**Hand-over after the visit: remote mine clearer**

The customer is a young clearance company with its first contracts for farmland and village tracks. It needs a radio-controlled tracked vehicle that beats the ground with a flail, so that nobody walks or sits where the mines are. The first machines must be with its field crews this season. After that it expects to take about 60 a year.

What they need:
- A cleared lane at least 1.5 m wide, and wider than the machine's own tracks.
- Ground worked 150 mm deep. The smallest mines are about 55 mm across, and none may be passed over.
- The tool must reach 600 mm further forward while the tracks stand on proven ground.
- At least 4 km/h between lanes, and slopes of 25 degrees.
- Full work in 40 °C air, in dust and mud.
- No more than 6 t ready to work.
- It travels complete in a standard 20 ft container, whose door is 2.34 m wide and 2.28 m high.
- Anti-personnel mines go off under the tool every day, and work must go on. A larger mine may wreck the tool, but should spare the vehicle.
- If the radio link drops or someone presses the stop button, everything stops.
- Crews replace worn or lost striking parts in the field with hand tools.
- Diesel fuel and a 24 V supply, as on their trucks.

Price matters, but this is a middle-priced machine: a day lost in the field costs them more than a better part. They will accept catalogue units wherever a local dealer can supply spares.

We would build it in our own heavy-plate fabrication shop. Milling hours are short there. There is no money for moulds or casting patterns, and any other tooling has to pay for itself within a year's machines.

**Design reasoning**

**A lane wider than the tracks**

I start with the ground. The container door allows 2.34 m, and the tool's side walls, bearings and drives must fit beside the lane. I settle on 1,725 mm of struck width. The tracks measure 1,530 mm over their shoes, so the lane passes them by 98 mm a side.

The smallest mine sets the number of strikers. With 20 hammers 34 mm thick, the pitch would be 1,691 / 19 = 89 mm, and a 55 mm mine could just lie untouched between two of them. With 34 hammers the pitch is 51 mm and the gap 17 mm. At 900 rpm and a creep of 0.5 km/h, each hammer lands every 9 mm.

A striker is a chain link and a hammer, with a tip radius of 112 + 100 + 205 = 417 mm. That gives 39 m/s at the tip. Each joint has an M16 bolt, a hard bush and a lock nut, so a 24 mm spanner changes a hammer. Hammers are the one part that may earn a die: 34 x 60 is 2,040 a year before spares. A quote must still show that it pays for itself within the year. They are forged in 42CrMo4, then slotted and bored.

Depth comes from a roller behind the rotor. Its underside is 260 mm below the rotor's axis, so a level tool digs 417 - 260 = 157 mm. Tipped 6 degrees nose down it digs about 225 mm, and there the side walls begin to touch uncut ground.

**Getting power to a rotor that moves**

The rotor lifts, pitches and reaches forward. A shaft from the engine would need joints at two pivots and a 690 mm telescope, much of it in the blast. Oil is simpler to lead there. Hydraulic motors straight on the rotor's ends would each need 475 N m, about 112 cm³ at 290 bar, and would sit at the height of the explosions. I put two 63 cm³ motors high at the back of the tool and drive both rotor ends by inverted-tooth chains, 23 to 41 teeth. They give 950 N m, a mean 2.3 kN at the tips. The chains carry 4.6 kN and break at 115 kN. The 60 mm stub shafts see 11 MPa in torsion before their keyways. What torque stony soil asks for, and how long the sealed spherical roller bearings last, has to be tested.

Two box arms carry the tool. In each, a 120 x 180 mm tube slides on bronze pads. The outer arm's keel tapers away toward its mouth and leaves no room for a loop of large hose. Telescopic oil lines therefore run inside the arm. I pay for that: they push each arm out with 14 kN, and the charge pump must make up 9 l/min.

- **Extension:** two 70/45 cylinders pull 2 x 40.6 kN. Less the oil lines' push, 53 kN is left, or 45 kN at the rotor's peak pressure. A relief valve at 105 bar holds each cylinder's push to 40 kN.
- **Lift:** fully out and at the worst angle, the 900 kg tool, taken at the rotor's axis, asks 900 x 9.81 x 2.69 = 24 kN m, and the arms add about 7. Two 80 mm cylinders at 180 bar give 2 x 90 kN on at least 318 mm, or 57 kN m. The 50 mm pivot pins bend to about 180 MPa.
- **Pitch:** the tool asks at most 900 x 9.81 x 0.667 = 5.9 kN m. Two 50 mm cylinders give 10.4 kN m at their worst angle.

**The carrier**

There is no cab, so the hull only has to hold machinery. A narrow tub sits between the tracks, and a sponson over each track holds valves, batteries, fuel and controls. Nearly all of the hull's skin is 450 HB wear plate, 10 mm on the tub and 8 mm on the sponsons. It is laser-cut, folded and welded. Plate this hard wants wide bends, so the lids turn at 38 mm outside radius. Arms, brackets and track frames are S355, which suits their many welds.

Each track has a 35 cm³ motor in a 30:1 planetary hub giving 5 kN m. On the sprocket's 202 mm radius that is 24.8 kN a side. At the brief's 6 t, a 25-degree slope with a tenth for rolling asks 31 kN of the 49.5 kN available. At 67 rpm the machine does 5.0 km/h, using 70 of the pump's 77 l/min a side.

Rollers are turned from 42CrMo4, with treads hardened to 52 HRC. Idler discs and sprockets are cut from wear plate. A recoil spring holds each idler with 51 kN, against 49.5 kN when reversing at rated pull. At the drive's 6 kN m peak that becomes 59.4 kN, and the idler gives way by about 22 mm; before release the reverse pressure must be limited, or the chain shown to stay on its teeth. At its stop the spring bears 840 MPa, so I have it coiled hot, hardened to 1,600 MPa and preset; plain stock would take a set.

**Engine, heat and stopping**

Rotor oil takes about 112 kW (90 kW at 80%) and the fan 16 kW. A bought 186 kW diesel leaves the rest for tracks and cylinders. It drives all pumps in one stack. The pump plate's two centring seats are cut in one setting, which is one of the few places where I spend milling time.

Air enters behind the side cheeks and through the lids, and the fan blows it out at the rear. At 45 °C the radiator sheds 118 kW, where 110 kW is needed. The air path loses 0.17 + 0.2 + 0.7 = 1.07 kPa and the fan gives 1.12. That margin is thin.

Two relays in series feed the valve and pump coils. The stop button or a lost radio link drops them: the pumps centre, the spring brakes close and the engine stops. Looms are tied to welded bridges along the hull, and the larger hoses pass the tub's walls in rubber grommets. At each pitch joint a swivel on the pivot's axis carries the rotor's oil, so the rotor's hoses don't bend as the tool tips.

**Putting it together and getting at it**

The hull is welded and painted first. Track frames bolt on, then the recoil packs, which are closed in a press and stay preloaded. Arms and yoke follow, then the sponsons' contents. Engine and pumps go in from above as one unit. The flail is built aside and hung on two pins, and the covers come last. In service the deck swings up 37 degrees, the hood tips forward, and four side doors fold down onto the tracks. A belly hatch reaches the pumps.

**Against the brief**

- Lane: met, 1,725 mm against tracks of 1,530 mm.
- Smallest mine: met on spacing, with a 17 mm gap. The clearance rate is to be tested.
- Depth: met by geometry with new hammers, 157 mm level. As they wear, the tool must be tipped forward to hold 150 mm. How far the roller sinks in loosened soil is to be tested.
- Reach: met for travel, 690 mm, though a slope may allow less. Balance at full reach is to be tested.
- Speed: met by calculation, 5.0 km/h.
- Slope: met for pull, but missed for balance, as nothing yet limits the reach by the tilt. Grip, balance nose down and engine lubrication are to be tested.
- Heat: not yet shown. At 45 °C with clean coolers the sums pass by only 7% in heat and 5% in pressure, on estimated values, and dust and mud eat into both. The airflow, also through dusty coolers, is to be tested first; if it falls short, a stronger fan or larger cores must go in.
- Mass: met on the budget, 5.15 t dry and about 5.4 t filled, before any ballast. To be weighed.
- Container: met, 2.03 m wide, 1.42 m high and 4.13 m long.
- Blast: to be tested, with anti-personnel mines for the tool's daily work and a larger one for the vehicle's survival. The sprung shield can fly open to let pressure out, and the nose guard comes off with four pins.
- Stop: provided by the circuit, to be proved on the first machine, along with the time the rotor takes to run down.
- Field repair: met with spanners.
- Fuel and supply: met, diesel and 24 V.
- Price: not costed.
- Delivery this season and dealer spares: open. Suppliers must be asked for delivery times and local dealers before the bought units are ordered.

Two weak spots need a closer look. The 65 litre tank lasts about two hours at 128 kW, so crews must refuel during a shift. With the tool fully out, the other 4,250 kg must balance at least 0.5 m behind the front rollers; I want that confirmed on scales before anyone drives a slope with the arms extended. But 0.5 m is bare balance on the level, with the rotor's axis up to 2.38 m ahead of those rollers (900 x 2.38 / 4,250 = 0.50 m), and nose down at 25 degrees the weight also shifts forward by 0.47 of its height. Before release, the controller must therefore get sensors for tilt and reach, limit the reach by the tilt, and stop the tracks only while the arms are out too far. If the weighing shows that the machine would tip at 25 degrees even with the arms drawn in, ballast must go on at the rear, within the 6 t. I still have to work out the reach that each tilt allows, a way for the reach sensor's cable into the swinging arm, and the ballast's weight and place. The model doesn't yet have the tilt and reach sensors, the reach limit, the track stop or any ballast.

design.py (build123d, millimetres) builds the pieces and their assembly, and ends with product, the parts list, where each made piece names the folder of its shop programs. Its other words: bodies: what moves as one, the first standing still; joins: how the copies of a body hold; joints: a tree, each at 0 in the pose drawn; stops: copies that meet at the end of a range; loops: pins that close a linkage; couples: gears, screws, belts and cables; rolls: how it runs on the floor; springs: their two ends; cables: drawn only; order: each copy with the way it comes from, and how far; show: about six seconds of the product at work; along: threaded on before the wire is fixed; bends: pressed aside as the other moves; digs: goes into the ground; yearly: how many are made in a year; spec: the ratings, loads, sizes and flows of such a product; drives: what moves each axis; tools: tool points with their payload; harnesses: wires and cables with their ends, holds and runs, cut to length. Part 1 of 8:

FILE: design.py
"""Radio-controlled tracked mine clearer with a flail.

Pieces are drawn in the side view: X forward from the side plates' rear edge, Y up from the ground, Z toward the machine's right.
Plates of one weldment share its datum: the hull's rear foot point, the arm pivot or the rotor axis.
"""
import math

from build123d import *


def polar(radius, angle, centre=(0, 0)):
    return centre[0] + radius * math.cos(math.radians(angle)), centre[1] + radius * math.sin(math.radians(angle))


def ring(diameter, count, start=0, centre=(0, 0)):
    """The points of a bolt circle."""
    return [polar(diameter / 2, start + 360 * k / count, centre) for k in range(count)]


def grid(xs, ys):
    return [(x, y) for x in xs for y in ys]


def bearing_of(a, b):
    return math.degrees(math.atan2(b[1] - a[1], b[0] - a[0]))


VIEW = Location(Plane((0, 0, 0), x_dir=(0, -1, 0), z_dir=(-1, 0, 0)))  # turns the side view into the product's frame
FORE, AFT, UP, DOWN, OUT, IN = (1, 0, 0), (-1, 0, 0), (0, 1, 0), (0, -1, 0), (0, 0, 1), (0, 0, -1)
HERE = [Location()]

# Plate and standard parts
HEAVY, PLATE, LIGHT, THIN, LUG = 10, 8, 6, 4, 15  # plate thicknesses
EDGE_BREAK = 0.3  # the plates' cut edges are ground to this chamfer before they are bent, welded and painted, and are drawn square
PLAY = 0.3  # of a pin or boss in a cut hole
PRESS = 0.05  # by which a bought bush is larger than its H7 seat; its bore has its size once it is pressed in
CLEAR = {4: 4.5, 5: 5.5, 6: 6.6, 8: 9, 10: 11, 12: 13.5, 16: 17.5}  # ISO 273 clearance holes
THREAD_PITCH = {3: 0.5, 4: 0.7, 5: 0.8, 6: 1, 8: 1.25, 10: 1.5, 12: 1.75, 16: 2, 20: 1.5, 22: 1.5, 24: 3, 27: 2, 30: 2}  # fine on glands, buttons and oil ports
HEXAGON = {4: (7, 2.8), 5: (8, 3.5), 6: (10, 4), 8: (13, 5.3), 10: (16, 6.4), 12: (18, 7.5), 16: (24, 10)}  # ISO 4017: across flats, head
LOCK_NUT = {6: (5.2, 7), 8: (6.8, 9.2), 10: (8.4, 11.4), 16: (14.8, 19.6)}  # ISO 7040: height of the hexagon, and over the insert
CIRCLIP = {8: (7.6, 0.8, 0.9), 25: (23.9, 1.2, 1.3), 35: (33, 1.5, 1.6), 60: (57, 2, 2.15)}  # DIN 471: groove, ring thickness, groove width
PIN_END = 5  # of a pin beyond the face that its circlip bears on

# Hull
TUB, CHEEK, SIDE = 410, 608, 670  # half widths over the tub, the cheeks and the sponsons
BAY = TUB - HEAVY  # half width inside the tub
TAIL, BELLY, SILL, EAVES = -20, 200, 628, 1150  # rear station; heights of the belly, the sponson floor and its roof
SHOULDER, BROW = (1450, EAVES), (2245, 1012)  # ends of the hood's seat
BELLY_FOLDS = [(TAIL, 385), (TAIL, 315, 40), (120, BELLY, 40), (2050, BELLY, 40), (2206, 413)]
NOSE_FOLDS = [BELLY_FOLDS[-1], (2310, 555, 40), (2268, 730, 40), BROW]
CREASE_TOP, CREASE_FOOT, JOGGLE = 1270, 1785, 65  # the side plate's slanted step
CHEEK_TOP, CHEEK_FOOT = 1505, 2190
ROOF_REAR = 90
PIVOT, PIVOT_PIN, BOSS, SPIGOT = (1490, 1075), 50, 90, 70
LIFT_EYE, LIFT_EYE_D = (52, 1075), 70
DOOR_GAP, DOOR_SILL, DOOR_HEAD = 2, 710, 1090
FRONT_DOOR = [(760, DOOR_SILL, 60), (1530, DOOR_SILL, 70), (1530, 825, 70), (1268, DOOR_HEAD, 70), (760, DOOR_HEAD, 60)]
REAR_DOOR = [(55, DOOR_SILL, 60), (675, DOOR_SILL, 60), (675, DOOR_HEAD, 60), (190, DOOR_HEAD, 70), (55, 870, 70)]
DOOR_HINGES, DOOR_LOCKS = (170, 540, 890, 1390), [(480, 1040), (1055, 1040)]
LOCK_D, LOCK_CAM = 20, 45  # barrel and cam of the quarter-turn locks
LAMP, LAMP_TUBE, LAMP_MOUTH = (965, 642), 57, 1590  # height and offset of the lamp tubes, their diameter and front end
LAMP_BODY = 42
TOW_EYE = (2395, 890)
SUMP_HATCH, HATCH_D, HATCH_BOLTS = 950, 260, ring(310, 6)
PUMP_HATCH, PUMP_OPENING = 1815, (340, 620)  # under the pumps, their shut-off valves and the oil tank's drain
PUMP_HATCH_BOLTS = grid((-190, 190), (-270, -90, 90, 270)) + grid((-70, 70), (-330, 330))
PANEL_BOLTS = [(28, 662), (28, 750), (28, 820)]
PANEL_MIDDLE, PANEL_HALF = (TUB + SIDE - PLATE) / 2, (SIDE - PLATE - TUB) / 2
STOP_AT, DISPLAY_AT, SWITCH_AT = 1075, 950, 750  # heights on the rear panels
DISPLAY_SCREWS, SWITCH_SCREWS = grid((-70, 70), (DISPLAY_AT - 45, DISPLAY_AT + 45)), grid((-42, 42), [SWITCH_AT])
LOUVRE_FOOT, LOUVRE_TOP, LOUVRE_HALF, SLATS = 398, 1130, 345, 8
LOUVRE_BOLTS = grid((375, -375), (LOUVRE_FOOT + 50, (LOUVRE_FOOT + LOUVRE_TOP) / 2, LOUVRE_TOP - 50))
OUTRIGGERS, OUTRIGGER_BOLTS = [(900, 280), (1680, 280)], grid((-128, 128), (-30, 15, 60))
LIFT_ANCHOR, SADDLE = (850, 745), (-60, 260)  # the lift cylinder's foot, and the plate that spreads its 90 kN
FILLER, AERIAL, MAST_PAD = (250, -535), (410, -480), (310, 535)  # the pad takes a video mast
SPARE_HOLES = grid([20], (955, 980))  # in the side plates' rear edge
LEDGE_TOP, STRUT_WAY = 1015, (1835, 2135)  # the oil tank's lid is notched where the hood's gas springs swing
TANK_BOLTS = grid((1560, 1790, 2180), (372, -372))
BEARER_TOP, ENGINE_FEET = 400, grid((620, 1330), (345, -345))
# The shrouded fan drives 4.5 m3/s of 45 C air through charge cooler and oil cooler (30 kW each, 12 K together), and then through
# the radiator's 0.50 m2 core, which sheds 118 kW from 100 C coolant at an effectiveness of 0.55; the engine gives it 110 kW at most.
# That flow loses 0.17 kPa in 0.34 m2 of inlets, 0.2 in the louvre's 50 mm throats and up to 0.7 in the cores; at 2600 rpm the fan gives 1.12 kPa
FAN_WALL, FAN_AXIS, FAN_D = 150, 760, 660
SHROUD_D, SHROUD_DEPTH, SHROUD_CIRCLE, SHROUD_FEET = FAN_D + 12, 90, 720, (20, 160, 200, 340)  # bore, depth; circle and angles of its bolts
CORE_HALF, COOLER_SIDE, COOLER_HALF = 335, 392, 375  # half the width of the cores and over their side tanks, half the pack's height
RADIATOR_DEPTH, COOLER_DEPTH = 74, 52
COOLER_BOLTS = grid((370, -370), (60, 180))  # of a front cooler, from the fan's axis; they pass through it into the radiator
BRIDGE_BOLTS = [polar(SHROUD_CIRCLE / 2, angle, (0, FAN_AXIS)) for angle in SHROUD_FEET]
VALVE_BOLTS, CONTROLLER_BOLTS = grid((880, 1170), (930, 1030)), grid((345, 545), (965, 1085))
RECEIVER_BOLTS, RELAY_BOX_BOLTS = grid([680], (740, 830)), grid((298, 522), [690])
# Two batteries stand back to back behind the left rear door, and lift out over its sill
BATTERIES, BATTERY, BATTERY_LID = 437, (242, 175, 190), 166  # station between them; length, width and height over the studs; height of the case
STRAP_FOOT = SILL + PLATE + BATTERY_LID
STRAP_BOLTS, FUEL_BOLTS = grid((BATTERIES - 18, BATTERIES + 18), [850]), grid((330, 1100), (970, 1060))
WALL_PORTS, LOOM_PORT = [(235, 325), (1030, 800), (1312, 885)], (200, 1116)  # ways for hoses and looms
CONTROL_PORT, BATTERY_PORT, HOSE_LEVEL = (712, 1000), (208, 778), 1095
WALL_PORT_D, CABLE_PORT_D, LOOM_PORT_D = 100, 84, 44
FUEL_PORTS, FUEL_DRAIN = [(740, 692), (1225, 1060)], (705, -450)  # feed and return; the drain lies over a hole in the floor
AIR_SLOTS, AIR_SLOT = [(1265 + 50 * k, 735) for k in range(14)], (170, 40)  # cooling air comes in behind the cheeks
WELL_SLOTS, WELL_SLOT = [(x, TUB + 95) for x, _ in AIR_SLOTS[:10]], (130, 40)  # in the floor of the arms' wells: air comes in, and soil drops out
PLENUM, VENT_SLOT, VENT_PITCH = 30, 22, 30  # room between bulkhead and coolers; slots in the deck and in the silencer box's rear end
NECK, COOLER_PORT = (215, 340), (315, 260)  # the radiator's upper neck and a front cooler's port, from the fan's axis
COOLER_PORTS = [grid([NECK[0]], (FAN_AXIS + NECK[1], FAN_AXIS - NECK[1])),  # coolant, oil and charge air: in and out
                *[grid((-COOLER_PORT[0], COOLER_PORT[0]), [FAN_AXIS + way * COOLER_PORT[1]]) for way in (-1, 1)]]
FLAP_REAR, FLAP_SCREWS = 1459, grid([1473], (470, 570))
BOSS_FACE, PANEL_FACE, MAST = 655, 96, 60
BEARER, LEDGE = (100, 100, HEAVY, 120), (50, 50, PLATE, 80)  # angle bars: legs, wall, length
LOUVRE_POST = (50, 80, LIGHT, LOUVRE_TOP - LOUVRE_FOOT)

# Deck and hood
LID, LID_RADIUS = 75, 38  # height of their skirts, radius of their shoulders
DECK = EAVES + LID
DECK_FRONT = SHOULDER[0] - 6
HOOD_LENGTH = math.dist(SHOULDER, BROW)
HOOD = Location((*SHOULDER, 0), (0, 0, math.degrees(math.atan2(BROW[1] - SHOULDER[1], BROW[0] - SHOULDER[0]))))
HUMP_TOP, HUMP_BASE, HUMP_TIP = (0, 215, 248), (0, LID, 320), (745, LID, 300)  # corners of the hump, on the hood
HANDLE, DECK_HANDLE = (150, 42, 12, 18), (120, 42, 12, 18)  # span, rise, rod, bend radius
DECK_HANDLE_AT, DECK_LIP = (1305, EAVES + 31), (EAVES + 2, EAVES + 20)  # the lip is stitch-welded along the skirt's lower edge
BOX_REAR, BOX_FRONT, BOX_BASE, BOX_TOP, BOX_HEIGHT = 615, 958, 352, 312, 126  # silencer box
CAP_REAR, CAP_HALF, CAP_HEIGHT = 725, 160, 52
CAGE, CAGE_D, CAGE_HEIGHT, CAGE_SLOTS = 1140, 340, 175, 16
INTAKE_D, CLEANER_BOLTS, CAGE_FEET = 150, ring(200, 4), 304
COWL, COWL_D, COWL_BORE, COWL_BEND = (330, -300), 114.3, 107.1, 102
BEACON, BEACON_SCREWS = (470, 0), grid((-22, 22), [0])
LID_HINGE = (18, 740)
LATCH, LATCH_REACH, LATCH_ROOT, LATCH_SWING = 1420, 54, (22, 16), 85.2
STRUT_FOOT, STRUT_HEAD, STRUT_MIDDLE = (647, 820), (430, 1168), 380  # the deck's gas springs
HOOD_STRUT_FOOT, HOOD_STRUT_HEAD = (2060, 805), (1790, 1112)  # the hood's bear 180 of its 220 N m when shut, and hold it from 30 degrees up
DECK_SWING, DOOR_SWINGS = 37, (146.9, 148.2)

# Door hinges
WELD_ON_HINGE_L = 100  # length
WELD_ON_HINGE_D = 16  # barrel diameter
WELD_ON_HINGE_PIN = 9  # pin diameter
WELD_ON_HINGE_LIFT = 36  # height that the door lifts to come off
WELD_ON_HINGE_RING = 1.5  # thickness of the brass ring between the halves
WELD_ON_HINGE_NIPPLE = 0  # 1 if the upper half has a grease nipple M6, else 0

# Gas springs of deck and hood
GAS_SPRING_EYES_L = 704  # length extended, between the eyes' middles
GAS_SPRING_EYES_STROKE = 300  # stroke
GAS_SPRING_EYES_ROD = 10  # rod diameter
GAS_SPRING_EYES_TUBE = 22  # tube diameter
GAS_SPRING_EYES_BODY = 353  # tube length
GAS_SPRING_EYES_PIN = 8.1  # hole in the eye
GAS_SPRING_EYES_EYE = 16  # eye's outer diameter
GAS_SPRING_EYES_T = 10  # eye's thickness
GAS_SPRING_EYES_END = 24  # eye's middle to its shoulder
GAS_PISTON, GAS_PISTON_AT = (18, 8), GAS_SPRING_EYES_END + 8 + GAS_SPRING_EYES_STROKE  # diameter and thickness; its place at full length
# The deck's springs give 810 N m against its 600 when open, and 695 at -20 C. There a sprung tube on the right one tips in behind
# the pressure tube's end, and props the deck without any gas (1.35 kN) until a hand pushes it back in line
STRUT_LOCK = (28, 25, 294)  # diameter, bore, length
GUARD_LID, GUARD_LID_T = [(180, 16), (20, 0), (0, 0)], 2  # its underside from the rim inward, its thickness
BEACON_GUARD = (100, 75, 6, 16)  # diameter, height, windows, rim

# Running gear; offsets count from the middle of a track
GAUGE = 615  # half
TRACKS = [Pos(0, 0, GAUGE), Pos(0, 0, -GAUGE)]
PITCH, LINKS, LINK_HALF, BUSH_D = 119, 42, 26, 32
# Rollers, sprocket and idler guide the chain within 3 to 3.5 a side, and its pins then still clear the guards by 4
LINK_IN, LINK_OUT, LINK_T = 16, 41, 12  # inner and outer face of the links, thickness of their plates
SHOE = (110, 40, PLATE, 300)
SHOE_BOLTS = grid((-20, 20), (28.5, -28.5))
PIN_LINE = LINK_HALF + SHOE[1]  # height of the chain's pins on the ground
SPROCKET, TEETH, SPROCKET_T = (235, 325), 21, 25  # every second tooth takes a bush
SPROCKET_R = PITCH / 2 / math.sin(2 * math.pi / TEETH)
HUB_D, HUB_PILOT, SPROCKET_BOLTS, DRIVE_BOLTS = 205, 190, ring(248, 12), ring(234, 8, 22.5)
IDLER, IDLER_R, IDLER_T = (2084.8, 290), 180, 25
IDLER_STOCK = 2  # on the discs' cut rims: the treads are turned on the welded wheel, down to square and fully hard plate
ROLLER_R, CARRIER_R, GUIDE = 78, 65, 8  # treads; height of the guide flange
# The rollers' treads and flanges are induction-hardened and tempered, and their soft bores are then ground to H7 for the bushes
TREAD_HALF, TREAD_HRC, TREAD_DEPTH, BORE_STOCK = LINK_OUT + 3, 52, 4, 0.2
ROOT_R = 0.8  # at the roots of flange and hub, against quench cracks
ROLLERS = [(x, PIN_LINE + LINK_HALF + ROLLER_R) for x in (540, 720, 900, 1170, 1440, 1620, 1800)]
CARRIER = (1080, 424.5)
RAIL_REAR, RAIL_FRONT, RAIL_FOOT, RAIL_TOP, RAIL_OUT, RAIL_IN, RAIL_BEND = 455, 2165, 210, 350, 100, 49, 22
AXLE, AXLE_END, AXLE_BUSH, HUB_HALF = 40, 30, 48, 54
AXLE_FLAT = 12  # from the axis; it keeps an axle from turning in its blocks
BLOCK_FACE, BLOCK_T, BLOCK_EAR, BLOCK_BOLTS = 58, 25, 20, (-46, 46)
BLOCK_MIDDLE = BLOCK_FACE + BLOCK_T / 2
GUARD_FACE = 50
ROOF_EDGE = (84, RAIL_TOP + LIGHT * math.sin(math.radians(45)))  # the frame's roof slopes at 45 degrees
RIDGE = sum(ROOF_EDGE)
HATCH_SCREWS = grid((-68, 68), [0])
SEAT, SEAT_BOLTS = (1755, 280), grid((-125, -90, 90, 125), (-42, 42))  # blanked seat for a push rod
RECOIL_AXIS, RECOIL_WALL, YOKE_BACK, RECOIL = 328, 1335, 1855, 35
# Grease drives a ram out of the cylinder against the idler's yoke: it goes 15 back to slacken the chain, and 30 on to take up 1.2% of wear
TAKE_UP, RAM_D, RAM_PISTON, RAM_GLAND, RAM_COLLAR = (-15, 30), 50, (55, 30), 40, 10  # the piston's diameter and length; lengths of gland and collar
ADJUSTER = YOKE_BACK - RAM_COLLAR + TAKE_UP[0]  # the cylinder's front face
SPRING_SEAT, SPRING_SEAT_T, SPRING_PILOT, SEAT_SPIGOT = 130, 20, (80, 10), 50
# Spring, seat and cylinder are closed in a press and kept so by the nut: the pack goes into the frame and comes out of it preloaded.
# The spring holds 51 kN as fitted and 64 kN at its stop; in reverse the rated chain pull, doubled by the idler, is 49.5 kN.
# It is hot-coiled, hardened to 1600 MPa and preset; at its stop it bears 840 MPa in plain torsion, where 0.56 of its strength is allowed
RECOIL_SPRING = {"wire": 28, "outer": 140, "active_coils": 11, "free_length": 585, "fitted_length": ADJUSTER - 2 * SPRING_SEAT_T - RECOIL_WALL}
SPRING_ROOM, YOKE_T, PACK_DRAW = RECOIL_SPRING["outer"] / 2 + 1.5, 25, 62  # the pack's tail leaves the bulkhead after so far
# The yoke's slides bear with their whole width on the rails' upper and lower flanges, and have 2 of play to a wear strip on each web
SLIDE_T, GUIDE_STRIP = 20, (YOKE_BACK - 30, RAIL_FRONT - 10, RAIL_FOOT + 30, RAIL_TOP - 30)
ROLLER_AXLE_HALF, IDLER_AXLE_HALF = BLOCK_FACE + BLOCK_T + 3, BLOCK_FACE + SLIDE_T - 1  # the idler's axle ends inside its slides
FLANGE_T = 20
OUTRIGGER = (200, 100, PLATE, GAUGE - RAIL_OUT - TUB - FLANGE_T)
# Drive plate and its two ribs are a channel from the final drive to the rear outrigger: 125 MPa at the peak chain pull of 30 kN
DRIVE_T, DRIVE_RIB, DRIVE_FRONT = 20, 62, OUTRIGGERS[0][0] - OUTRIGGER[0] / 2 - SPROCKET[0]
DRIVE_TOP = [(DRIVE_FRONT, 5), (260, 5, 120), (90, 145, 135), (-5, 145)]
DRIVE_FOOT = [(-5, -145), (120, -145, 135), (230, -95, 120), (DRIVE_FRONT, -95)]
REAR_GUARD = [(215, 138, 8), (480, 68, 200), (900, 58, 40), (1015, 135, 15), (1015, RAIL_FOOT), (420, RAIL_FOOT)]
FRONT_GUARD = [(1315, RAIL_FOOT), (1315, 135, 15), (1440, 56, 40), (2160, 68, 80), (2160, RAIL_FOOT)]
GUARD_EARS = [(630, 810, 990), (1345, 1530, 1710, 1900)]  # of the rear and the front guard

# Arms; drawn from the pivot, X along the arm
ARM_ANGLE = -5
ARM = Location((*PIVOT, 0), (0, 0, ARM_ANGLE))
ARM_MIDDLE, ARM_WIDTH, ARM_HUB = 520, 140, 156
ARM_AXIS, ARM_HALF, MOUTH = -52, 110.5, 1100  # the slide's axis, half the outer arm's depth, its front end
ARM_TOP, ARM_FOOT, LIFT_GAP = ARM_AXIS + ARM_HALF, ARM_AXIS - ARM_HALF, ARM_WIDTH - 2 * PLATE
KEEL = [(200, -360), (900, ARM_FOOT)]  # the slanted lower edge
LEVER, LEVER_BOSS, LEVER_SEAT = (-30, -340), 60, 34  # the lift rod's pin; diameter and length of its two bosses, 38 MPa at 90 kN
LEVER_EYE, LEVER_LOCK = ARM_WIDTH - 2 * LEVER_SEAT - 2, (135, 48)  # width of the rod's eye; angle and offset of the screws that lock the pin
NOTCH = [(MOUTH, 96), (1068, 96, 20), (1005, 32, 20), (942, 27, 22)]  # upper half, from the slide's axis
COLLAR = [(1020, ARM_HALF), (975, 60, 20), (912, 52, 35)]
TONGUE = [(MOUTH + 4, ARM_HALF), (MOUTH + 4, 93), (1069, 93, 17), (1006, 29, 23), (945, 24, 19)]
INNER_TAIL, INNER_ARM = 130, (120, 180, 12, 1070)  # width, depth, wall, length
HEAD_BOLTS = [(x, ARM_AXIS + y) for x, y in [(970, 0), (1040, 0), (1116, 0), *grid((1097, 1142), (59, -59))]]
HEAD_CROWN = [(1472, -52), (1383, 8), (1235, ARM_TOP, 120), (MOUTH + 4, ARM_TOP)]
CROWN_SEAM, CROWN_HOLE, SPARE_HEAD_BOLT = 4, 1160, (1142, -172)  # gap between crown and nose plate; the spare bolt plugs a thread for a hose bracket
# Slideways: the inner arm's faces are left bare and greased with the arms run out; the pads bear 3.3 MPa at full stroke
PAD, PAD_T, PAD_WEAR, PAD_SCREWS = 80, 10, 3, grid((-22, 22), (-24, 24))  # the screws' heads and tips lie 3 under the sliding faces
SHIM, LINER = 2, 1.5  # pad shims (1 to 4) and side liners (0.5 to 2.5) are picked to leave the measured tube 0.5 a side
TAIL_PAD, MOUTH_PAD = INNER_TAIL + PAD / 2, MOUTH - PAD / 2
REACH_ANCHOR = (88, ARM_AXIS)
WRIST, HUB_TUBE, PIN_BUSH = (1325, -210), 80, 55  # the tool's pivot
HEAD_SHIM = 1.5  # the yoke goes on with this play a side; shims (0.5 to 2.5) then fill it under the bolts
HEAD_GAP = INNER_ARM[0] + 2 * HEAD_SHIM
HEAD_WIDTH, WRIST_HUB, BUSH_FLANGE = HEAD_GAP + 2 * HEAVY, 144, 2.5  # the flanges of the wrist's bushes take the tool's side thrust
BEAM_AT, BEAM = (1175, -285), (120, 120, PLATE, 2 * ARM_MIDDLE - HEAD_WIDTH)
PITCH_ANCHOR, PITCH_MIDDLE, PITCH_GAP = (962, -503), 250, 64
LIFT_RAM = {"bore": 80, "rod": 45, "tube": 95, "pin": 35, "eye": LIFT_GAP - 2, "closed": 515, "stroke": 250}
# A port relief of 105 bar limits each extension cylinder's push to 40 kN; its rod buckles at 148 kN
REACH_RAM = {"bore": 70, "rod": 45, "tube": 80, "pin": 25, "eye": 94, "closed": 990, "stroke": 690}
PITCH_RAM = {"bore": 50, "rod": 30, "tube": 60, "pin": 25, "eye": PITCH_GAP - 2, "closed": 316, "stroke": 135}
PORT = 11  # half the width of a cylinder's port elbows
REACH_PIN = (REACH_ANCHOR[0] + REACH_RAM["closed"], ARM_AXIS)

# Flail; drawn from the rotor's axis
WALL_IN, WALL_OUT = 895, 1005  # half widths between and over the side walls
CASE_IN, CASE_OUT = WALL_IN + HEAVY, WALL_OUT - PLATE  # the chain case between their plates
HEEL, CROWN, KNEE, BEAK = (-670, 85), (-748, 714, 140), (70, 130, 120), (252, 87, 42)
CHIN, WALL_SOLE = (240, -179, 44), [(-520, 90, 30), (-385, 25, 30), (-362, -120, 45)]
SLOPE = math.degrees(math.atan2(KNEE[1] - CROWN[1], KNEE[0] - CROWN[0]))
BACK_WALL = [(-369.2, 443.1), (-488, 160, 450), (-505, 60)]  # its rear face
TOOL_PIVOT, PITCH_EYE, WRIST_GAP = (-580, 330), (-575, 140), ARM_WIDTH + 10
KEEPER_BOLTS = grid([42], (-24, 24))  # from the tool's pivot
GUARD_PINS, GUARD_PIN, GUARD_BOSS = [(195, 50), (182, -128)], 40, 60
SKID_HOLE = (-323, -70)
COVER_R, COVER_GAP = 125, 1.5
# Each chain case is welded tight and holds 2 litres of oil for its chain; spigots and screws in its inner wall are set with sealant
COVER_LAP, GASKET, GASKET_SET = 10, 2, 1.6  # width of the cover's seat; its gasket, free and squeezed
CASE_TOE, CASE_FRONT = 120, (139, -60, 80)  # foot and bend of the case's front wall
CASE_PLUGS, CASE_BREATHER = [(95, -144), (-190, -80)], (-590, 170)  # drain and level; the filler lies in the motor's box
MOTOR_HATCH, MOTOR_HATCH_AT, MOTOR_HATCH_BOLTS = (225, 240), 165, grid((-128, 128), (-110, 0, 110))  # opening in the hood's back, its middle from the heel
COVER_SCREWS = [(-520, 516), (-262, 332), (19, 136), (116, -56), (-72, -106), (-360, 66), (-642, 225), (-672, 415)]
# Inverted-tooth chains at 9.8 m/s: 4.6 kN rated and 5.9 kN peak; with a shock factor of 1.7 they break at 14 and 11 times that, where 8 to 10 is asked
CHAIN_PITCH, CHAIN_JOINT, CHAIN_BACK, CHAIN_LINKS, CHAIN_WIDTH, CHAIN_MIDDLE = 15.875, 11, 7, 120, 50, 960
CHAIN_PIN = 5
MOTOR, MOTOR_TEETH, ROTOR_TEETH = (-563, 411), 23, 41
PORT_ANGLE = bearing_of(MOTOR, TOOL_PIVOT)  # the way that the ports of motor and swivel face
MOTOR_BODY, MOTOR_LENGTH, MOTOR_CIRCLE = 125, 150, 160  # ISO 3019-2 flange 125
MOTOR_BOLTS = ring(MOTOR_CIRCLE, 4, PORT_ANGLE + 45)
MOTOR_SHAFT, MOTOR_SPLINES = 35, 16  # DIN 5480 W35 x 2
TENSIONER_AT, TENSIONER_BOLTS = 465, grid((-40, 40), [-45])  # along the chain's slack run
WHEEL_FACE, WHEEL_HUB = CHAIN_MIDDLE + CHAIN_WIDTH / 2, 39  # outer face of the chain wheels, length of their hubs
CARTRIDGE, CARTRIDGE_CIRCLE, CARTRIDGE_ANGLE = 156, 178, 145
CARTRIDGE_BOLTS, WIRE_GUARD_BOLTS = ring(CARTRIDGE_CIRCLE, 6, CARTRIDGE_ANGLE + 30), ring(218, 6, 45)
BEARING_BORE, BEARING_D, BEARING_W, BEARING_SEAT = 70, 125, 38, 908  # sealed spherical roller bearing BS2-2214-2RS, which keeps its own grease
BEARING_FLOAT = BEARING_SEAT - CASE_IN  # each way on the left; two rings fill it on the right
CARTRIDGE_DEPTH, BEARING_CAP, BEARING_CAP_SCREWS = BEARING_W + 2 * BEARING_FLOAT, 150, ring(137.5, 4, 45)
TUBE_D, TUBE_WALL, WIRE_GUARD_T = 152.4, 12.5, 15
TUBE_HALF, PLUG_FACE = WALL_IN - 7, 860  # the tube runs 8 into each wire guard and hides the stub's screws
STUB_END, STUB_BOLTS, SHRINK = 60, ring(103, 6), 0.06  # the chain wheels are shrunk on, and grip 1.25 kN m
# The welded rotor is stress-relieved; both plugs are then faced, bored and drilled in line in one setting, and it is balanced on its stubs
PLUG_D, PLUG_PILOT, PLUG_STOCK = TUBE_D - 2 * TUBE_WALL - 0.4, 50, 2
KEY, KEY_DEPTH = (38, 18, 11), 7  # two DIN 6885 keys a side: length, width, height; alone they bear 120 MPa at peak
KEY_AT = WHEEL_FACE - PLUG_FACE - KEY[0] + KEY[1] / 2  # centre of a key's round end
CLEARED, STRIKERS = 1725, 34
LUG_RADIUS, LUG_GAP, LINK_WIRE, LINK_WIDTH, LINK_SPAN, STRIKER_PIN = 112, 15, 13, 21, 100, 16
HAMMER, HAMMER_HEAD, HAMMER_FORK, FORK_DEPTH, FORGE_DRAFT = 205, 34, 30, 26.5, 6
FIRST_LUG, TWIST, ROWS = 43, -5.2, (90, 270, 0, 180)  # angles of the four chevron rows
CURTAIN, CURTAIN_PITCH, CURTAIN_ROD = 51, 30, (-528, 78)
CURTAIN_HALF = CURTAIN * CURTAIN_PITCH / 2
CURTAIN_HANGERS = [side * (CURTAIN_HALF - 6 * k * CURTAIN_PITCH) for side, k in grid((1, -1), range(5))]
HINGE, HINGE_ROD, KNUCKLE, SHIELD_HALF, SKIN = (-359.3, 456.3), 20, 30, 910, PLATE
# The shield's middle knuckle locates it between the wall's two, which are tacked on with shims in the gaps; its outer knuckles lie flush with its ends
KNUCKLE_LENGTH, KNUCKLE_GAP, HINGE_ROD_PLAY = 363, 0.75, 1  # the gap beside the middle knuckle and the play under the rod's washers are for each side
KNUCKLE_PITCH, HINGE_ROD_HALF = KNUCKLE_LENGTH + KNUCKLE_GAP, SHIELD_HALF + HINGE_ROD_PLAY
SHIELD_FOLDS = [(-310, 416, 32), (-116, 553, 460), (104, 527, 32), (113, 591)]  # the skin's underside
BUFFER_AT, BUFFER_OFFSET, BUFFER_D, BUFFER_H = -45, 957, 75, 30
COIL, COIL_MIDDLE, COIL_R, COIL_WIRE, COIL_PITCH, COIL_TURNS, COIL_GAP = (-385, 533), 715, 26, 8, 10, 4, 110
SPRING_PIN, SPRING_TOE, SPRING_BEND, SPRING_PRELOAD, SLEEVE = 25, 95, 14, -10, (20, 76)
ARBOR = 38  # under nine tenths of the coil's bore, which winds down to 42.8 with the shield open
ARBOR_AT = (COIL[0], COIL[1] - COIL_R + (COIL_WIRE + ARBOR) / 2 + 0.1)  # its legs lift the coil against the arbor's underside
NOSE_TOP, NOSE_FOOT, NOSE_T, NOSE_WIDTH = [(241, 78), (658, -20)], [(226, -153), (657, -22)], 12, 105  # inner faces of the guard's flanges
BAR_REAR, BAR_FRONT = 532, 638
MOTOR_FLOOR = HEEL[1] + 20
POST_D, SEAT_EAR = 18, 28

# Grease nipples in the lift rods' eyes
NIPPLE_AT = (0, LIFT_RAM["pin"] - 3, 0)
GREASE_NIPPLE_D = 6  # thread, major diameter
GREASE_NIPPLE_DEEP = 5.5  # length of the thread
GREASE_NIPPLE_AF = 7  # hexagon, across flats
GREASE_NIPPLE_BODY = 3  # height of the hexagon
GREASE_NIPPLE_ANGLE = 0  # the head's lean from the thread's axis
GREASE_NIPPLE_Z = 3  # height at which the head's axis leaves the thread's
GREASE_NIPPLE_OUT = 0  # along the head's axis to its foot
GREASE_NIPPLE_HEAD = 6.5  # diameter of the head's bead, which the coupler grips

# Flail: depth roller and shield hinge
DEPTH_ROLLER, DEPTH_TUBE, DEPTH_WALL = (-640, -175), 170, 8
HANGER_T = 25  # a hanger's neck is 120 wide: 95 MPa when the roller is dragged sideways, 115 when the tracks push it against a rock
KNUCKLE_WALL, SHIELD_SWING = 4.5, 35

# Power pack
CRANK, BELL = 520, 1470  # height of the crankshaft, face of the flywheel housing
BELL_D, BELL_PILOT, BELL_BOLTS = 451, 409.6, ring(428.6, 12, 15)  # SAE 3 housing
# The pump plate's spigot and the pump's seat are cut in one setting; with their play the pump's shaft lies within 0.06 of the housing's axis
PUMP_PLATE, BELL_SPIGOT, PILOT_PLAY = 20, 5, 0.06
COUPLING_BOLTS = ring(333.4, 8)  # SAE 11.5 flywheel
SAE_C, SAE_B, SAE_A = (127, ring(162, 4, 45)), (101.6, ring(146, 2)), (82.55, ring(106.4, 2))  # pump flanges: pilot, bolts
ROTOR_PUMP, TRAVEL_PUMP = 270, 320  # lengths
PUMP_SHAFT, PUMP_SPLINES = 38, 23  # ANSI B92.1, 16/32 pitch, engaged 40: 53 MPa on the flanks at 1000 N m
MOUNT_H, FOOT_T = 50, 20
SILENCER, SILENCER_BOLTS = (790, 1060, -215), grid((-125, 125), [0])  # its inlet flange
# The silencer's far end lies in a saddle on the engine, 430 from the flange, which takes 40% of its weight and all of its tipping; it slides there as it warms
SILENCER_D, SILENCER_RISE, MANIFOLD_FACE, U_BOLT = 210, 140, 205, 8
SILENCER_AXIS, U_BOLT_HALF = (SILENCER[0], SILENCER[1] + SILENCER_RISE), (SILENCER_D + U_BOLT) / 2
SADDLE_EARS, SADDLE_BOLTS, U_BOLT_LEG = (-105, -50), grid((-68, 68), (-266, -294)), 120  # from the silencer's axis
# The coolant is filled through the expansion tank's 1 bar cap to 1140, above radiator and engine. Its 2.2 litres of air take the 1.1 that the coolant grows
COOLANT_TANK, COOLANT_CAP, RADIATOR_VENT = (400, 640, 1075, 1185, 130, 340), (590, 285), (290, 1116)  # its rear, front, foot, top and sides
COOLANT_ARMS, COOLANT_WALL_BOLTS, COOLANT_FEET = (425, 615), (1005, 1035), (165, 305)  # the brackets' stations; heights and offsets of their bolts
TAIL_PIPE, LAGGING, TAIL_RISE = 89, 15, 80  # 0.6 m3/s leave its 85 bore at 106 m/s, which costs 2.5 kPa
OIL_REAR, OIL_FRONT, OIL_FOOT, OIL_HALF = 1510, 2228, 640, 340  # 177 litres
FILTERS, FILTER_BOLTS = grid([1900], (200, 0, -200)), grid((-62, 62), [0])  # two return filters and the filler
SUCTION_PORTS, CASE_PORTS = grid((1650, 2020, 2130), [-225]), grid((1670, 2020), [225])  # in the oil tank's floor
LEAK_PORTS, OIL_DRAIN, PORT_BOSS, PUMP_LINE = grid((315, -315), [885]), (1820, -170), 12, CRANK - 15
AIR_CLEANER, AIR_BOX, AIR_BOLTS = (1645, 1150), (280, 190, 440), grid((-100, 100), (232, -232))  # 14 m3/min pass its 100 bore outlet at 30 m/s
FUEL_REAR, FUEL_FRONT, FUEL_FOOT, FUEL_TOP, FUEL_IN, FUEL_OUT, FUEL_T = 106, 1266, 834, 1106, TUB + HEAVY, 647, 3  # 65 litres
FUEL_STEP, FUEL_SUMP = 915, (620, 785, 666)  # its floor over the batteries; rear, front and floor of its sump
SNORKEL_TOP, BRIDGE_FACE, FILTER_INLET = DECK - PLATE - 7, FAN_WALL + LIGHT + SHROUD_DEPTH + HEAVY, 1055
PUMP_HALF, PUMP_SOCKET, SOCKET = 100, (-135, 0, 115), 15
ENGINE_SOCKET, STARTER, ENGINE_EARTH = (1000, 740, 195), (1120, 630, -225), (1120, 570, -225)

# Controls
UNIT_FACE, UNIT_MIDDLE = TUB + 50, TUB + 25  # of the sealed units on the right tub side
CONTROLLER, RECEIVER, VALVE_BANK = (330, 560, 950, 1100), (600, 720, 720, 850), (860, 1190, 900, 1120)  # their rear, front, foot and top
CONTROLLER_SOCKETS = {  # pins, place, the way that the plug comes out
    "pumps": (12, (CONTROLLER[1], 985, UNIT_MIDDLE), FORE), "engine": (12, (CONTROLLER[1], 1025, UNIT_MIDDLE), FORE),
    "valves": (12, (CONTROLLER[1], 1075, UNIT_MIDDLE), FORE), "lights": (6, (CONTROLLER[0], 1050, UNIT_MIDDLE), AFT),
    "display": (4, (CONTROLLER[0], 985, UNIT_MIDDLE), AFT), "supply": (4, (385, CONTROLLER[2], UNIT_MIDDLE), DOWN),
    "radio": (2, (530, 1000, UNIT_FACE), OUT), "float": (2, (530, 1065, UNIT_FACE), OUT), "lift": (3, (470, 1030, UNIT_FACE), OUT)}
RECEIVER_SOCKETS = {"stop": (6, (625, RECEIVER[3], UNIT_MIDDLE), UP), "bus": (2, (660, 800, UNIT_FACE), OUT)}
RECEIVER_SMA, VALVE_SOCKET = (700, RECEIVER[3], UNIT_MIDDLE), (12, (VALVE_BANK[0], 1075, UNIT_MIDDLE + 40), AFT)
FLOAT_SOCKET, LIFT_SENSOR = (2, (VALVE_BANK[0], 1020, UNIT_MIDDLE + 75), AFT), (40, LIFT_RAM["tube"] / 2 + 14, 0)
DISPLAY_SOCKET = (4, (PANEL_FACE, DISPLAY_AT, PANEL_MIDDLE), FORE)
SWITCH_FACE = PANEL_FACE + 64
SWITCH_STUDS = [(SWITCH_FACE, SWITCH_AT + y, z - PANEL_MIDDLE) for z, y in grid((-32, 32), (28, -28))]  # plus and minus in, then out
SWITCH_SOCKET = (2, (SWITCH_FACE, SWITCH_AT, -PANEL_MIDDLE), FORE)
POLES = [(x, BATTERY[2] - 18, 26 - BATTERY[1]) for x in (-85, 85)]  # plus, minus
RELAY_BOX, BOX_SIZE, BOX_FLOOR = (410, 735), (260, 150, 50), 6
BOARD, BOARD_AT, BOARD_RISE, BOARD_SCREWS = (190, 72, 1.6), -30, 8, grid((-89, 0, 89), (-30, 30))
GLANDS, GLAND_AT, BOX_SCREWS, BOX_CABLE = (-70, -25, 25, 65), 22, grid((-122, 122), (-67, 67)), 8.5
LOOM_BAR = (LOOM_PORT[0], EAVES - HEAVY)
BRIDGE_RISE = 20
TIE_BRIDGES = {  # the plate that it is welded to, its place, the way that it faces, the way that its cables run
    "left rear": ("Left tub side", (420, 730, -BAY), OUT, FORE),
    "left front": ("Left tub side", (820, 730, -BAY), OUT, FORE),
    "left riser": ("Left tub side", (250, 980, -BAY), OUT, UP),
    "right rear": ("Right tub side", (850, 900, BAY), IN, FORE),
    "right middle": ("Right tub side", (1180, 690, BAY), IN, FORE),
    "right front": ("Right tub side", (1500, 560, BAY), IN, FORE),
    "right low": ("Right tub side", (480, 520, BAY), IN, FORE),
    "belly": ("Belly plate", (340, BELLY + HEAVY, 0), UP, OUT),
    "right riser": ("Right tub side", (255, 920, TUB), OUT, UP),
    **{f"{side} roof {n}": (f"{side.title()} roof", (x, EAVES - PLATE, way * 615), DOWN, FORE)
       for side, way in (("right", 1), ("left", -1)) for n, x in enumerate((450, 850, 1230), 1)},
    "right lamp": ("Right side plate", (1372, 1010, SIDE - PLATE), IN, (1, -1, 0)),
    "left lamp": ("Left side plate", (1372, 1010, PLATE - SIDE), OUT, (1, -1, 0)),
    "lift": ("Right tub side", (790, 900, TUB), OUT, UP),
    "sensor": ("Right roof", (630, EAVES - PLATE, 585), DOWN, FORE),
    "valves": ("Right tub side", (700, 1085, TUB), OUT, FORE),
    "batteries": ("Battery strap", (BATTERIES, STRAP_FOOT + PLATE, -575), UP, FORE),
    "deck": ("Deck", (340, DECK - PLATE, 70), DOWN, OUT)}

# Telescopic oil lines inside each arm, whose keel is too low for a loop of DN19 hose: two for a rotor motor, one of the two pitch lines, the motor's drain.
# The rotor lines push the arm out with 14 kN (18 at peak), and the charge pump makes up their 9 l/min. The pitch lines breathe to the tank
# through an open-centre spool, as the pitch cylinders carry their own counterbalance valves
TELESCOPE, TELESCOPE_AXIS = (70, 1160, 1208), ARM_AXIS - 52  # its rear face, the sleeves' mouth, the front block
TELESCOPE_BOLT, GLAND_HEAD = 97, 50
# The oil presses each front block onto a plate that is welded between the head's cheeks, on the line of its thrust: 16 MPa in the welds at peak
THRUST_FACE, PLUNGER_BOLTS = TELESCOPE[2] + 84, grid((40, -40), [0])
OIL_LINES = [(0, 26, 30, 24), (0, -26, 30, 24), (3, 0, 14, 10), (-15, 0, 14, 10)]  # height, offset, sleeve, plunger

# The rotor's oil crosses the pitch joint through a swivel on the wrist's axis. Four bolts round the ports clamp swivel and feed block
# to the front block with 108 kN, where 420 bar inside a 21 mm O-ring lifts with 15 kN
FEED_ANGLE, FEED_BLOCK = 163, (52, 102, 70, 86)  # from the wrist: its inner and outer face, width, length
FEED_WAYS, FEED_BOLTS = [(77, 14, 16), (77, -14, 16), (92, 0, 8)], grid((61, 93), (26, -26))  # place and size of each bore
SWIVEL_D, SWIVEL_SPINDLE, SWIVEL_LUG, SWIVEL_TOP = 90, 60, 125, 168  # heights count from the feed block's foot
SWIVEL_HEAD, SWIVEL_HEAD_D, SWIVEL_FACE = (38, 80), 96, 28  # the spindle's head: its heights, diameter and port face
# A peg on the tool turns the spindle by a fork with 2 mm of play a side, and hoses lead on to the motor, so that the wrist's play strains nothing
PEG_D, PEG_AT, PEG_PLAY = 12, 62, 2
HOSE_D, HOSE_BEND, HOSE_END = 24, 102, 60  # compact spiral hose DN16, 420 bar, which bends to 90 inside; length of its fittings
PORT_LANES, PORT_FACE, PORT_THREAD = (21, -21), 42, 27


# Features that many pieces share
def contour(*corners, mode=Mode.ADD):
    """A closed outline in the open sketch; a corner (x, y, r) is rounded."""
    with BuildSketch(mode=Mode.PRIVATE) as shape:
        Polygon(*[corner[:2] for corner in corners], align=None)
        for x, y, radius in (corner for corner in corners if len(corner) == 3):
            fillet(shape.vertices().sort_by_distance((x, y, 0))[0], radius)
    add(shape.sketch, mode=mode)


def panel(x0, x1, y0, y1, *radius, mode=Mode.ADD):
    contour((x0, y0, *radius), (x1, y0, *radius), (x1, y1, *radius), (x0, y1, *radius), mode=mode)


def band(thickness, *corners):
    """The section of a folded plate: one face runs through the corners, and the metal lies to its left."""
    points = [Vector(corner[:2]) for corner in corners]
    lefts = [(b - a).normalized().rotate(Axis.Z, 90) for a, b in zip(points, points[1:])]
    back = []
    for corner, point, before, after in zip(corners, points, lefts[:1] + lefts, lefts + lefts[-1:]):
        moved = point + (before + after) * (thickness / (1 + before.dot(after)))
        back.append((moved.X, moved.Y, *[radius - math.copysign(thickness, before.cross(after).Z) for radius in corner[2:]]))
    contour(*corners, *back[::-1])


def holes(diameter, *points, mode=Mode.SUBTRACT):
    with Locations(*points):
        Circle(diameter / 2, mode=mode)


def discs(diameter, *points):
    holes(diameter, *points, mode=Mode.ADD)


def turned(*profile):
    """Revolves the profile (radius, z) about Z in the open part."""
    with BuildSketch(Plane.XZ, mode=Mode.PRIVATE) as section:
        contour(*profile)
    revolve(section.sketch, Axis.Z)


def block(x0, x1, y0, y1, z0, z1, edge=0, mode=Mode.ADD):
    with BuildPart(mode=Mode.PRIVATE) as box:
        with Locations(((x0 + x1) / 2, (y0 + y1) / 2, (z0 + z1) / 2)):
            Box(abs(x1 - x0), abs(y1 - y0), abs(z1 - z0))
        if edge:
            chamfer(box.edges(), edge)
    add(box.part, mode=mode)


def stud(diameter, start, way, length, mode=Mode.ADD):
    with Locations(Plane(start, z_dir=way)):
        Cylinder(diameter / 2, length, align=(Align.CENTER, Align.CENTER, Align.MIN), mode=mode)


def drill(diameter, way, depth, *points):
    with Locations(*[Plane(point, z_dir=way) for point in points]):
        Cylinder(diameter / 2, depth, align=(Align.CENTER, Align.CENTER, Align.MIN), mode=Mode.SUBTRACT)


def countersink(size, z, *points, recess=0):
    """Holes for ISO 10642 screws, whose heads lie so far under the face at z."""
    with Locations(*[(x, y, z) for x, y in points]):
        CounterSinkHole(CLEAR[size] / 2, 1.12 * size + recess, counter_sink_angle=90)


def across(x):
    """Sketch plane for a cross section at station x: its own x runs to the machine's left, and it extrudes forward."""
    return Plane((x, 0, 0), x_dir=IN, z_dir=FORE)


def level(y):
    """Sketch plane for a plan at height y: its own y runs to the machine's right, and it extrudes downward."""
    return Plane((0, y, 0), x_dir=FORE, z_dir=DOWN)


def folded(thickness, radius, *facets):
    """A plate folded along slanted lines. Each facet lists its corners anticlockwise as seen from outside; facets that share an edge get a bend."""
    facets = [[Vector(corner) for corner in facet] for facet in facets]
    faces = [Face(Wire.make_polygon(facet)) for facet in facets]
    normals = [face.normal_at() for face in faces]
    flats = [Solid.extrude(face, normal * -thickness) for face, normal in zip(faces, normals)]
    edges = [list(zip(facet, facet[1:] + facet[:1])) for facet in facets]
    bends = []
    for i, j, a, b in [(i, j, a, b) for j in range(len(facets)) for i in range(j) for a, b in edges[i] if (b, a) in edges[j]]:
        along = (b - a).normalized()
        inward = {i: normals[i].cross(along), j: along.cross(normals[j])}
        angle, convex = normals[i].get_angle(normals[j]), inward[j].dot(normals[i]) < 0
        setback = (radius + thickness * convex) * math.tan(math.radians(angle / 2))
        spans = []
        for k, way in inward.items():
            flats[k] = flats[k].split(Plane(a + way * setback, z_dir=way))
            spans.append([(Vector(v) - a).dot(along) for v in flats[k].vertices() if (Vector(v) - a).dot(way) < setback + 0.001])
        start, end = [a + inward[i] * setback + along * s for s in (max(map(min, spans)), min(map(max, spans)))]
        section = Face(Wire.make_polygon([start, end, end - normals[i] * thickness, start - normals[i] * thickness]))
        axis = Axis(start - normals[i] * (radius + thickness), along) if convex else Axis(start + normals[i] * radius, -along)
        bends.append(Solid.revolve(section, angle, axis))
    add(flats[0].fuse(*bends, *flats[1:], tol=0.001))


def sleeve(outer, bore, length, lead=1):
    """A plain turned tube with a lead-in at each end of its bore."""
    with BuildPart() as part:
        turned((bore / 2 + lead, 0), (outer / 2, 0), (outer / 2, length), (bore / 2 + lead, length), (bore / 2, length - lead), (bore / 2, lead))
    return part.part


def washer(outer, bore, thickness):
    with BuildPart() as part:
        with BuildSketch():
            Circle(outer / 2)
            holes(bore, (0, 0))
        extrude(amount=thickness)
    return part.part


def strip(x0, x1, y0, y1, thickness):
    with BuildPart() as part:
        with BuildSketch():
            panel(x0, x1, y0, y1)
        extrude(amount=thickness)
    return part.part


def box_tube(width, height, wall, length):
    with BuildPart() as part:
        with BuildSketch():
            RectangleRounded(width, height, 2 * wall)
            RectangleRounded(width - 2 * wall, height - 2 * wall, wall, mode=Mode.SUBTRACT)
        extrude(amount=length)
    return part.part


def angle_bar(width, height, wall, length):
    with BuildPart() as part:
        with BuildSketch():
            contour((0, 0), (width, 0), (width, wall), (wall, wall), (wall, height), (0, height))
        extrude(amount=length / 2, both=True)
    return part.part


def clip_pin(size, grip):
    radius, (groove, _, width), seat, end = size / 2, CIRCLIP[size], grip / 2 + 0.5, grip / 2 + PIN_END
    half = [(radius, seat), (groove / 2, seat), (groove / 2, seat + width), (radius, seat + width), (radius, end - 1), (radius - 1, end), (0, end)]
    with BuildPart() as part:
        turned(*[(r, -z) for r, z in half[::-1]], *half)
    return part.part

def circlip(size):
    groove, thickness, _ = CIRCLIP[size]
    with BuildPart() as part:
        with BuildSketch(Plane.XY.offset(0.5)):
            Circle(size * 0.55 + 2)
            holes(groove, (0, 0))
            panel(0, size, -1.5, 1.5, mode=Mode.SUBTRACT)
        extrude(amount=thickness)
    return part.part


def hex_bolt(size, length):
    flats, head = HEXAGON[size]
    with BuildPart() as part:
        with BuildSketch():
            RegularPolygon(flats / 2, 6, major_radius=False)
        extrude(amount=head)
        stud(size, (0, 0, 0), IN, length)
    return part.part


def hex_nut(size, flats, height):
    with BuildPart() as part:
        with BuildSketch():
            RegularPolygon(flats / 2, 6, major_radius=False)
            holes(size, (0, 0))
        extrude(amount=height)
    return part.part


def lock_nut(size):
    flats, (hexagon, height) = HEXAGON[size][0], LOCK_NUT[size]
    with BuildPart() as part:
        add(hex_nut(size, flats, hexagon))
        add(washer(0.92 * flats, size, height))
    return part.part


def grommet(hole, plate):
    radius, lip = hole / 2, 2
    with BuildPart() as part:
        turned((radius - lip, -lip), (radius + lip, -lip), (radius + lip, 0), (radius, 0), (radius, plate), (radius + lip, plate),
               (radius + lip, plate + lip), (radius - lip, plate + lip))
    return part.part


def cap_screw(size, length):
    with BuildPart() as part:
        turned((0, -length), (size / 2, -length), (size / 2, 0), (HEXAGON[size][0] / 2, 0), (HEXAGON[size][0] / 2, size), (0, size))
        with BuildSketch(Plane.XY.offset(size)):
            RegularPolygon(0.4 * size, 6, major_radius=False)
        extrude(amount=-size / 2, mode=Mode.SUBTRACT)
    return part.part


def sunk_screw(size, length):
    with BuildPart() as part:
        turned((0, -length), (size / 2, -length), (size / 2, -0.62 * size), (1.12 * size, 0), (0, 0))
        with BuildSketch():
            RegularPolygon(0.3 * size, 6, major_radius=False)
        extrude(amount=-0.4 * size, mode=Mode.SUBTRACT)
    return part.part


def bow(span, rise, rod, bend):
    with BuildPart() as part:
        with BuildLine(Plane.XZ):
            FilletPolyline((-span / 2, 0), (-span / 2, rise), (span / 2, rise), (span / 2, 0), radius=bend)
        with BuildSketch():
            discs(rod, (-span / 2, 0))
        sweep()
    return part.part


def other_hand(piece):
    with BuildPart() as part:
        add(piece)
        mirror(about=Plane.XY, mode=Mode.REPLACE)
    return part.part


def chain_pins(wheels, pitch, links):
    """The pins of a closed chain that runs anticlockwise round wheels (x, y, radius), from where it leaves the first."""
    leaves = [bearing_of(a, b) - math.degrees(math.acos((a[2] - b[2]) / math.dist(a[:2], b[:2]))) for a, b in zip(wheels, wheels[1:] + wheels[:1])]
    path = []
    for k in [*range(1, len(wheels)), 0]:
        path += [polar(wheels[k][2], leaves[k - 1] + (leaves[k] - leaves[k - 1]) % 360 * step / 90, wheels[k]) for step in range(91)]
    pins = [path[-1]]
    for a, b in zip(path[-1:] + path, path):
        while len(pins) < links and math.dist(pins[-1], b) >= pitch:
            way, gap = (Vector(b) - Vector(a)).normalized(), Vector(pins[-1]) - Vector(a)
            pin = Vector(a) + way * (gap.dot(way) + math.sqrt(pitch ** 2 - gap.cross(way).Z ** 2))
            pins.append((pin.X, pin.Y))
    return pins


# Ways of placing copies
def on(way, *points):
    """Places at the points, with the piece's own Z along the way."""
    return [Location(Plane(point, x_dir=Vector(UP).cross(Vector(way)) if way[0] else FORE, z_dir=way)) for point in points]


def at(z, points):
    return [(x, y, z) for x, y in points]


def plan(y, points):
    return [(x, y, z) for x, z in points]


def station(x, points):
    return [(x, y, z) for z, y in points]


def paired(places):
    """The places and their twins on the left, for pieces that are symmetric about their own XZ plane."""
    planes = [[(v.X, v.Y, -v.Z) for v in (plane.origin, plane.x_dir, plane.z_dir)] for plane in map(Plane, places)]
    return [*places, *[Location(Plane(origin, x_dir=x_dir, z_dir=z_dir)) for origin, x_dir, z_dir in planes]]


def outward(z, *points):
    return paired(on(OUT, *at(z, points)))


def inward(z, *points):
    return paired(on(IN, *at(z, points)))


def both(thickness, *offsets):
    """Places of a flat plate whose inboard face lies at each offset, right and left."""
    return [Pos(0, 0, z) for z in offsets] + [Pos(0, 0, -z - thickness) for z in offsets]


def each(frames, places):
    return [frame * place for frame in frames for place in places]


# Hull
def tub_side(port, hose_slot, *bolt_groups, fuel_ports=(), threads=()):
    with BuildPart() as part:
        with BuildSketch():
            contour((TAIL, EAVES), *BELLY_FOLDS[1:-1], *NOSE_FOLDS[1:], SHOULDER)
            holes(SPIGOT + PLAY, PIVOT)
            holes(WALL_PORT_D, *WALL_PORTS)
            holes(CABLE_PORT_D, port)
            holes(LOOM_PORT_D, LOOM_PORT, *fuel_ports)
            holes(8, *PANEL_BOLTS, *threads)
            with Locations(*AIR_SLOTS):
                SlotOverall(*AIR_SLOT, rotation=90, mode=Mode.SUBTRACT)
            panel(*hose_slot, HOSE_LEVEL - 16, HOSE_LEVEL + 16, 15, mode=Mode.SUBTRACT)
            holes(CLEAR[16], *[(x + dx, y + dy) for x, y in OUTRIGGERS for dx, dy in OUTRIGGER_BOLTS])
            for size, points in bolt_groups:
                holes(CLEAR[size], *points)
        extrude(amount=HEAVY)
    return part.part


def make_right_tub_side():
    return tub_side(CONTROL_PORT, (1000, 1140), (10, VALVE_BOLTS), (6, CONTROLLER_BOLTS + RECEIVER_BOLTS + RELAY_BOX_BOLTS), threads=COOLANT_BOLTS)


def make_left_tub_side():
    return tub_side(BATTERY_PORT, (1265, 1365), (8, STRAP_BOLTS), (8, FUEL_BOLTS), fuel_ports=FUEL_PORTS)


def make_belly_plate():
    with BuildPart() as part:
        with BuildSketch():
            band(HEAVY, *BELLY_FOLDS)
        extrude(amount=BAY, both=True)
        with BuildSketch(level(BELLY + HEAVY)):
            with Locations((SUMP_HATCH, 0)):
                Circle(HATCH_D / 2)
                discs(10, *HATCH_BOLTS)
            with Locations((PUMP_HATCH, 0)):
                RectangleRounded(*PUMP_OPENING, 40)
                discs(10, *PUMP_HATCH_BOLTS)
        extrude(amount=HEAVY, mode=Mode.SUBTRACT)
    return part.part


def make_belly_cover():
    with BuildPart() as part:
        with BuildSketch():
            Circle(HATCH_D / 2 + 45)
            holes(CLEAR[10], *HATCH_BOLTS)
        extrude(amount=HEAVY)
    return part.part


def make_pump_hatch():
    with BuildPart() as part:
        with BuildSketch():
            RectangleRounded(PUMP_OPENING[0] + 80, PUMP_OPENING[1] + 80, 50)
            holes(CLEAR[10], *PUMP_HATCH_BOLTS)
        extrude(amount=HEAVY)
    return part.part


def make_belly_bolt():
    return hex_bolt(10, 20)


def make_nose_plate():
    with BuildPart() as part:
        with BuildSketch():
            band(HEAVY, *NOSE_FOLDS)
        extrude(amount=BAY, both=True)
    return part.part


def make_rear_plate():
    with BuildPart() as part:
        with BuildSketch():
            panel(-BAY, BAY, BELLY_FOLDS[0][1], EAVES)
            panel(10 - LOUVRE_HALF, LOUVRE_HALF - 10, LOUVRE_FOOT + 8, LOUVRE_TOP - 10, 30, mode=Mode.SUBTRACT)
            holes(10, *LOUVRE_BOLTS)
        extrude(amount=HEAVY)
    return part.part


def make_fan_bulkhead():
    with BuildPart() as part:
        with BuildSketch():
            contour((-BAY, BELLY + HEAVY), (BAY, BELLY + HEAVY), *[(z, DECK - PLATE - 3, LID_RADIUS - PLATE) for z in (BAY, -BAY)])
            holes(SHROUD_D, (0, FAN_AXIS))
            holes(CLEAR[8], *COOLER_SEATS)
            holes(6, *BRIDGE_BOLTS)
            holes(18, (-RADIATOR_VENT[0], RADIATOR_VENT[1]))
            for diameter, ports in zip((52, 36, 84), COOLER_PORTS):
                holes(diameter, *[(-z, y) for z, y in ports])
        extrude(amount=LIGHT)
    return part.part


RADIATOR_BOLTS = [(z, way * y) for way in (1, -1) for z, y in COOLER_BOLTS]
COOLER_SEATS = [(z, FAN_AXIS + y) for z, y in RADIATOR_BOLTS]


def make_cooler_spacer():
    return washer(20, 10, PLENUM)


def make_plenum_shelf():
    return strip(-PLENUM, 0, -BAY, BAY, THIN)


def make_plenum_side():
    return strip(-PLENUM, 0, -COOLER_HALF, COOLER_HALF, THIN)


def make_pump_bulkhead():
    with BuildPart() as part:
        with BuildSketch():
            contour((-BAY, 0), (BAY, 0), (BAY, 260), (300, 260), (200, 110, 40), (-200, 110, 40), (-300, 260), (-BAY, 260))
        extrude(amount=HEAVY)
    return part.part
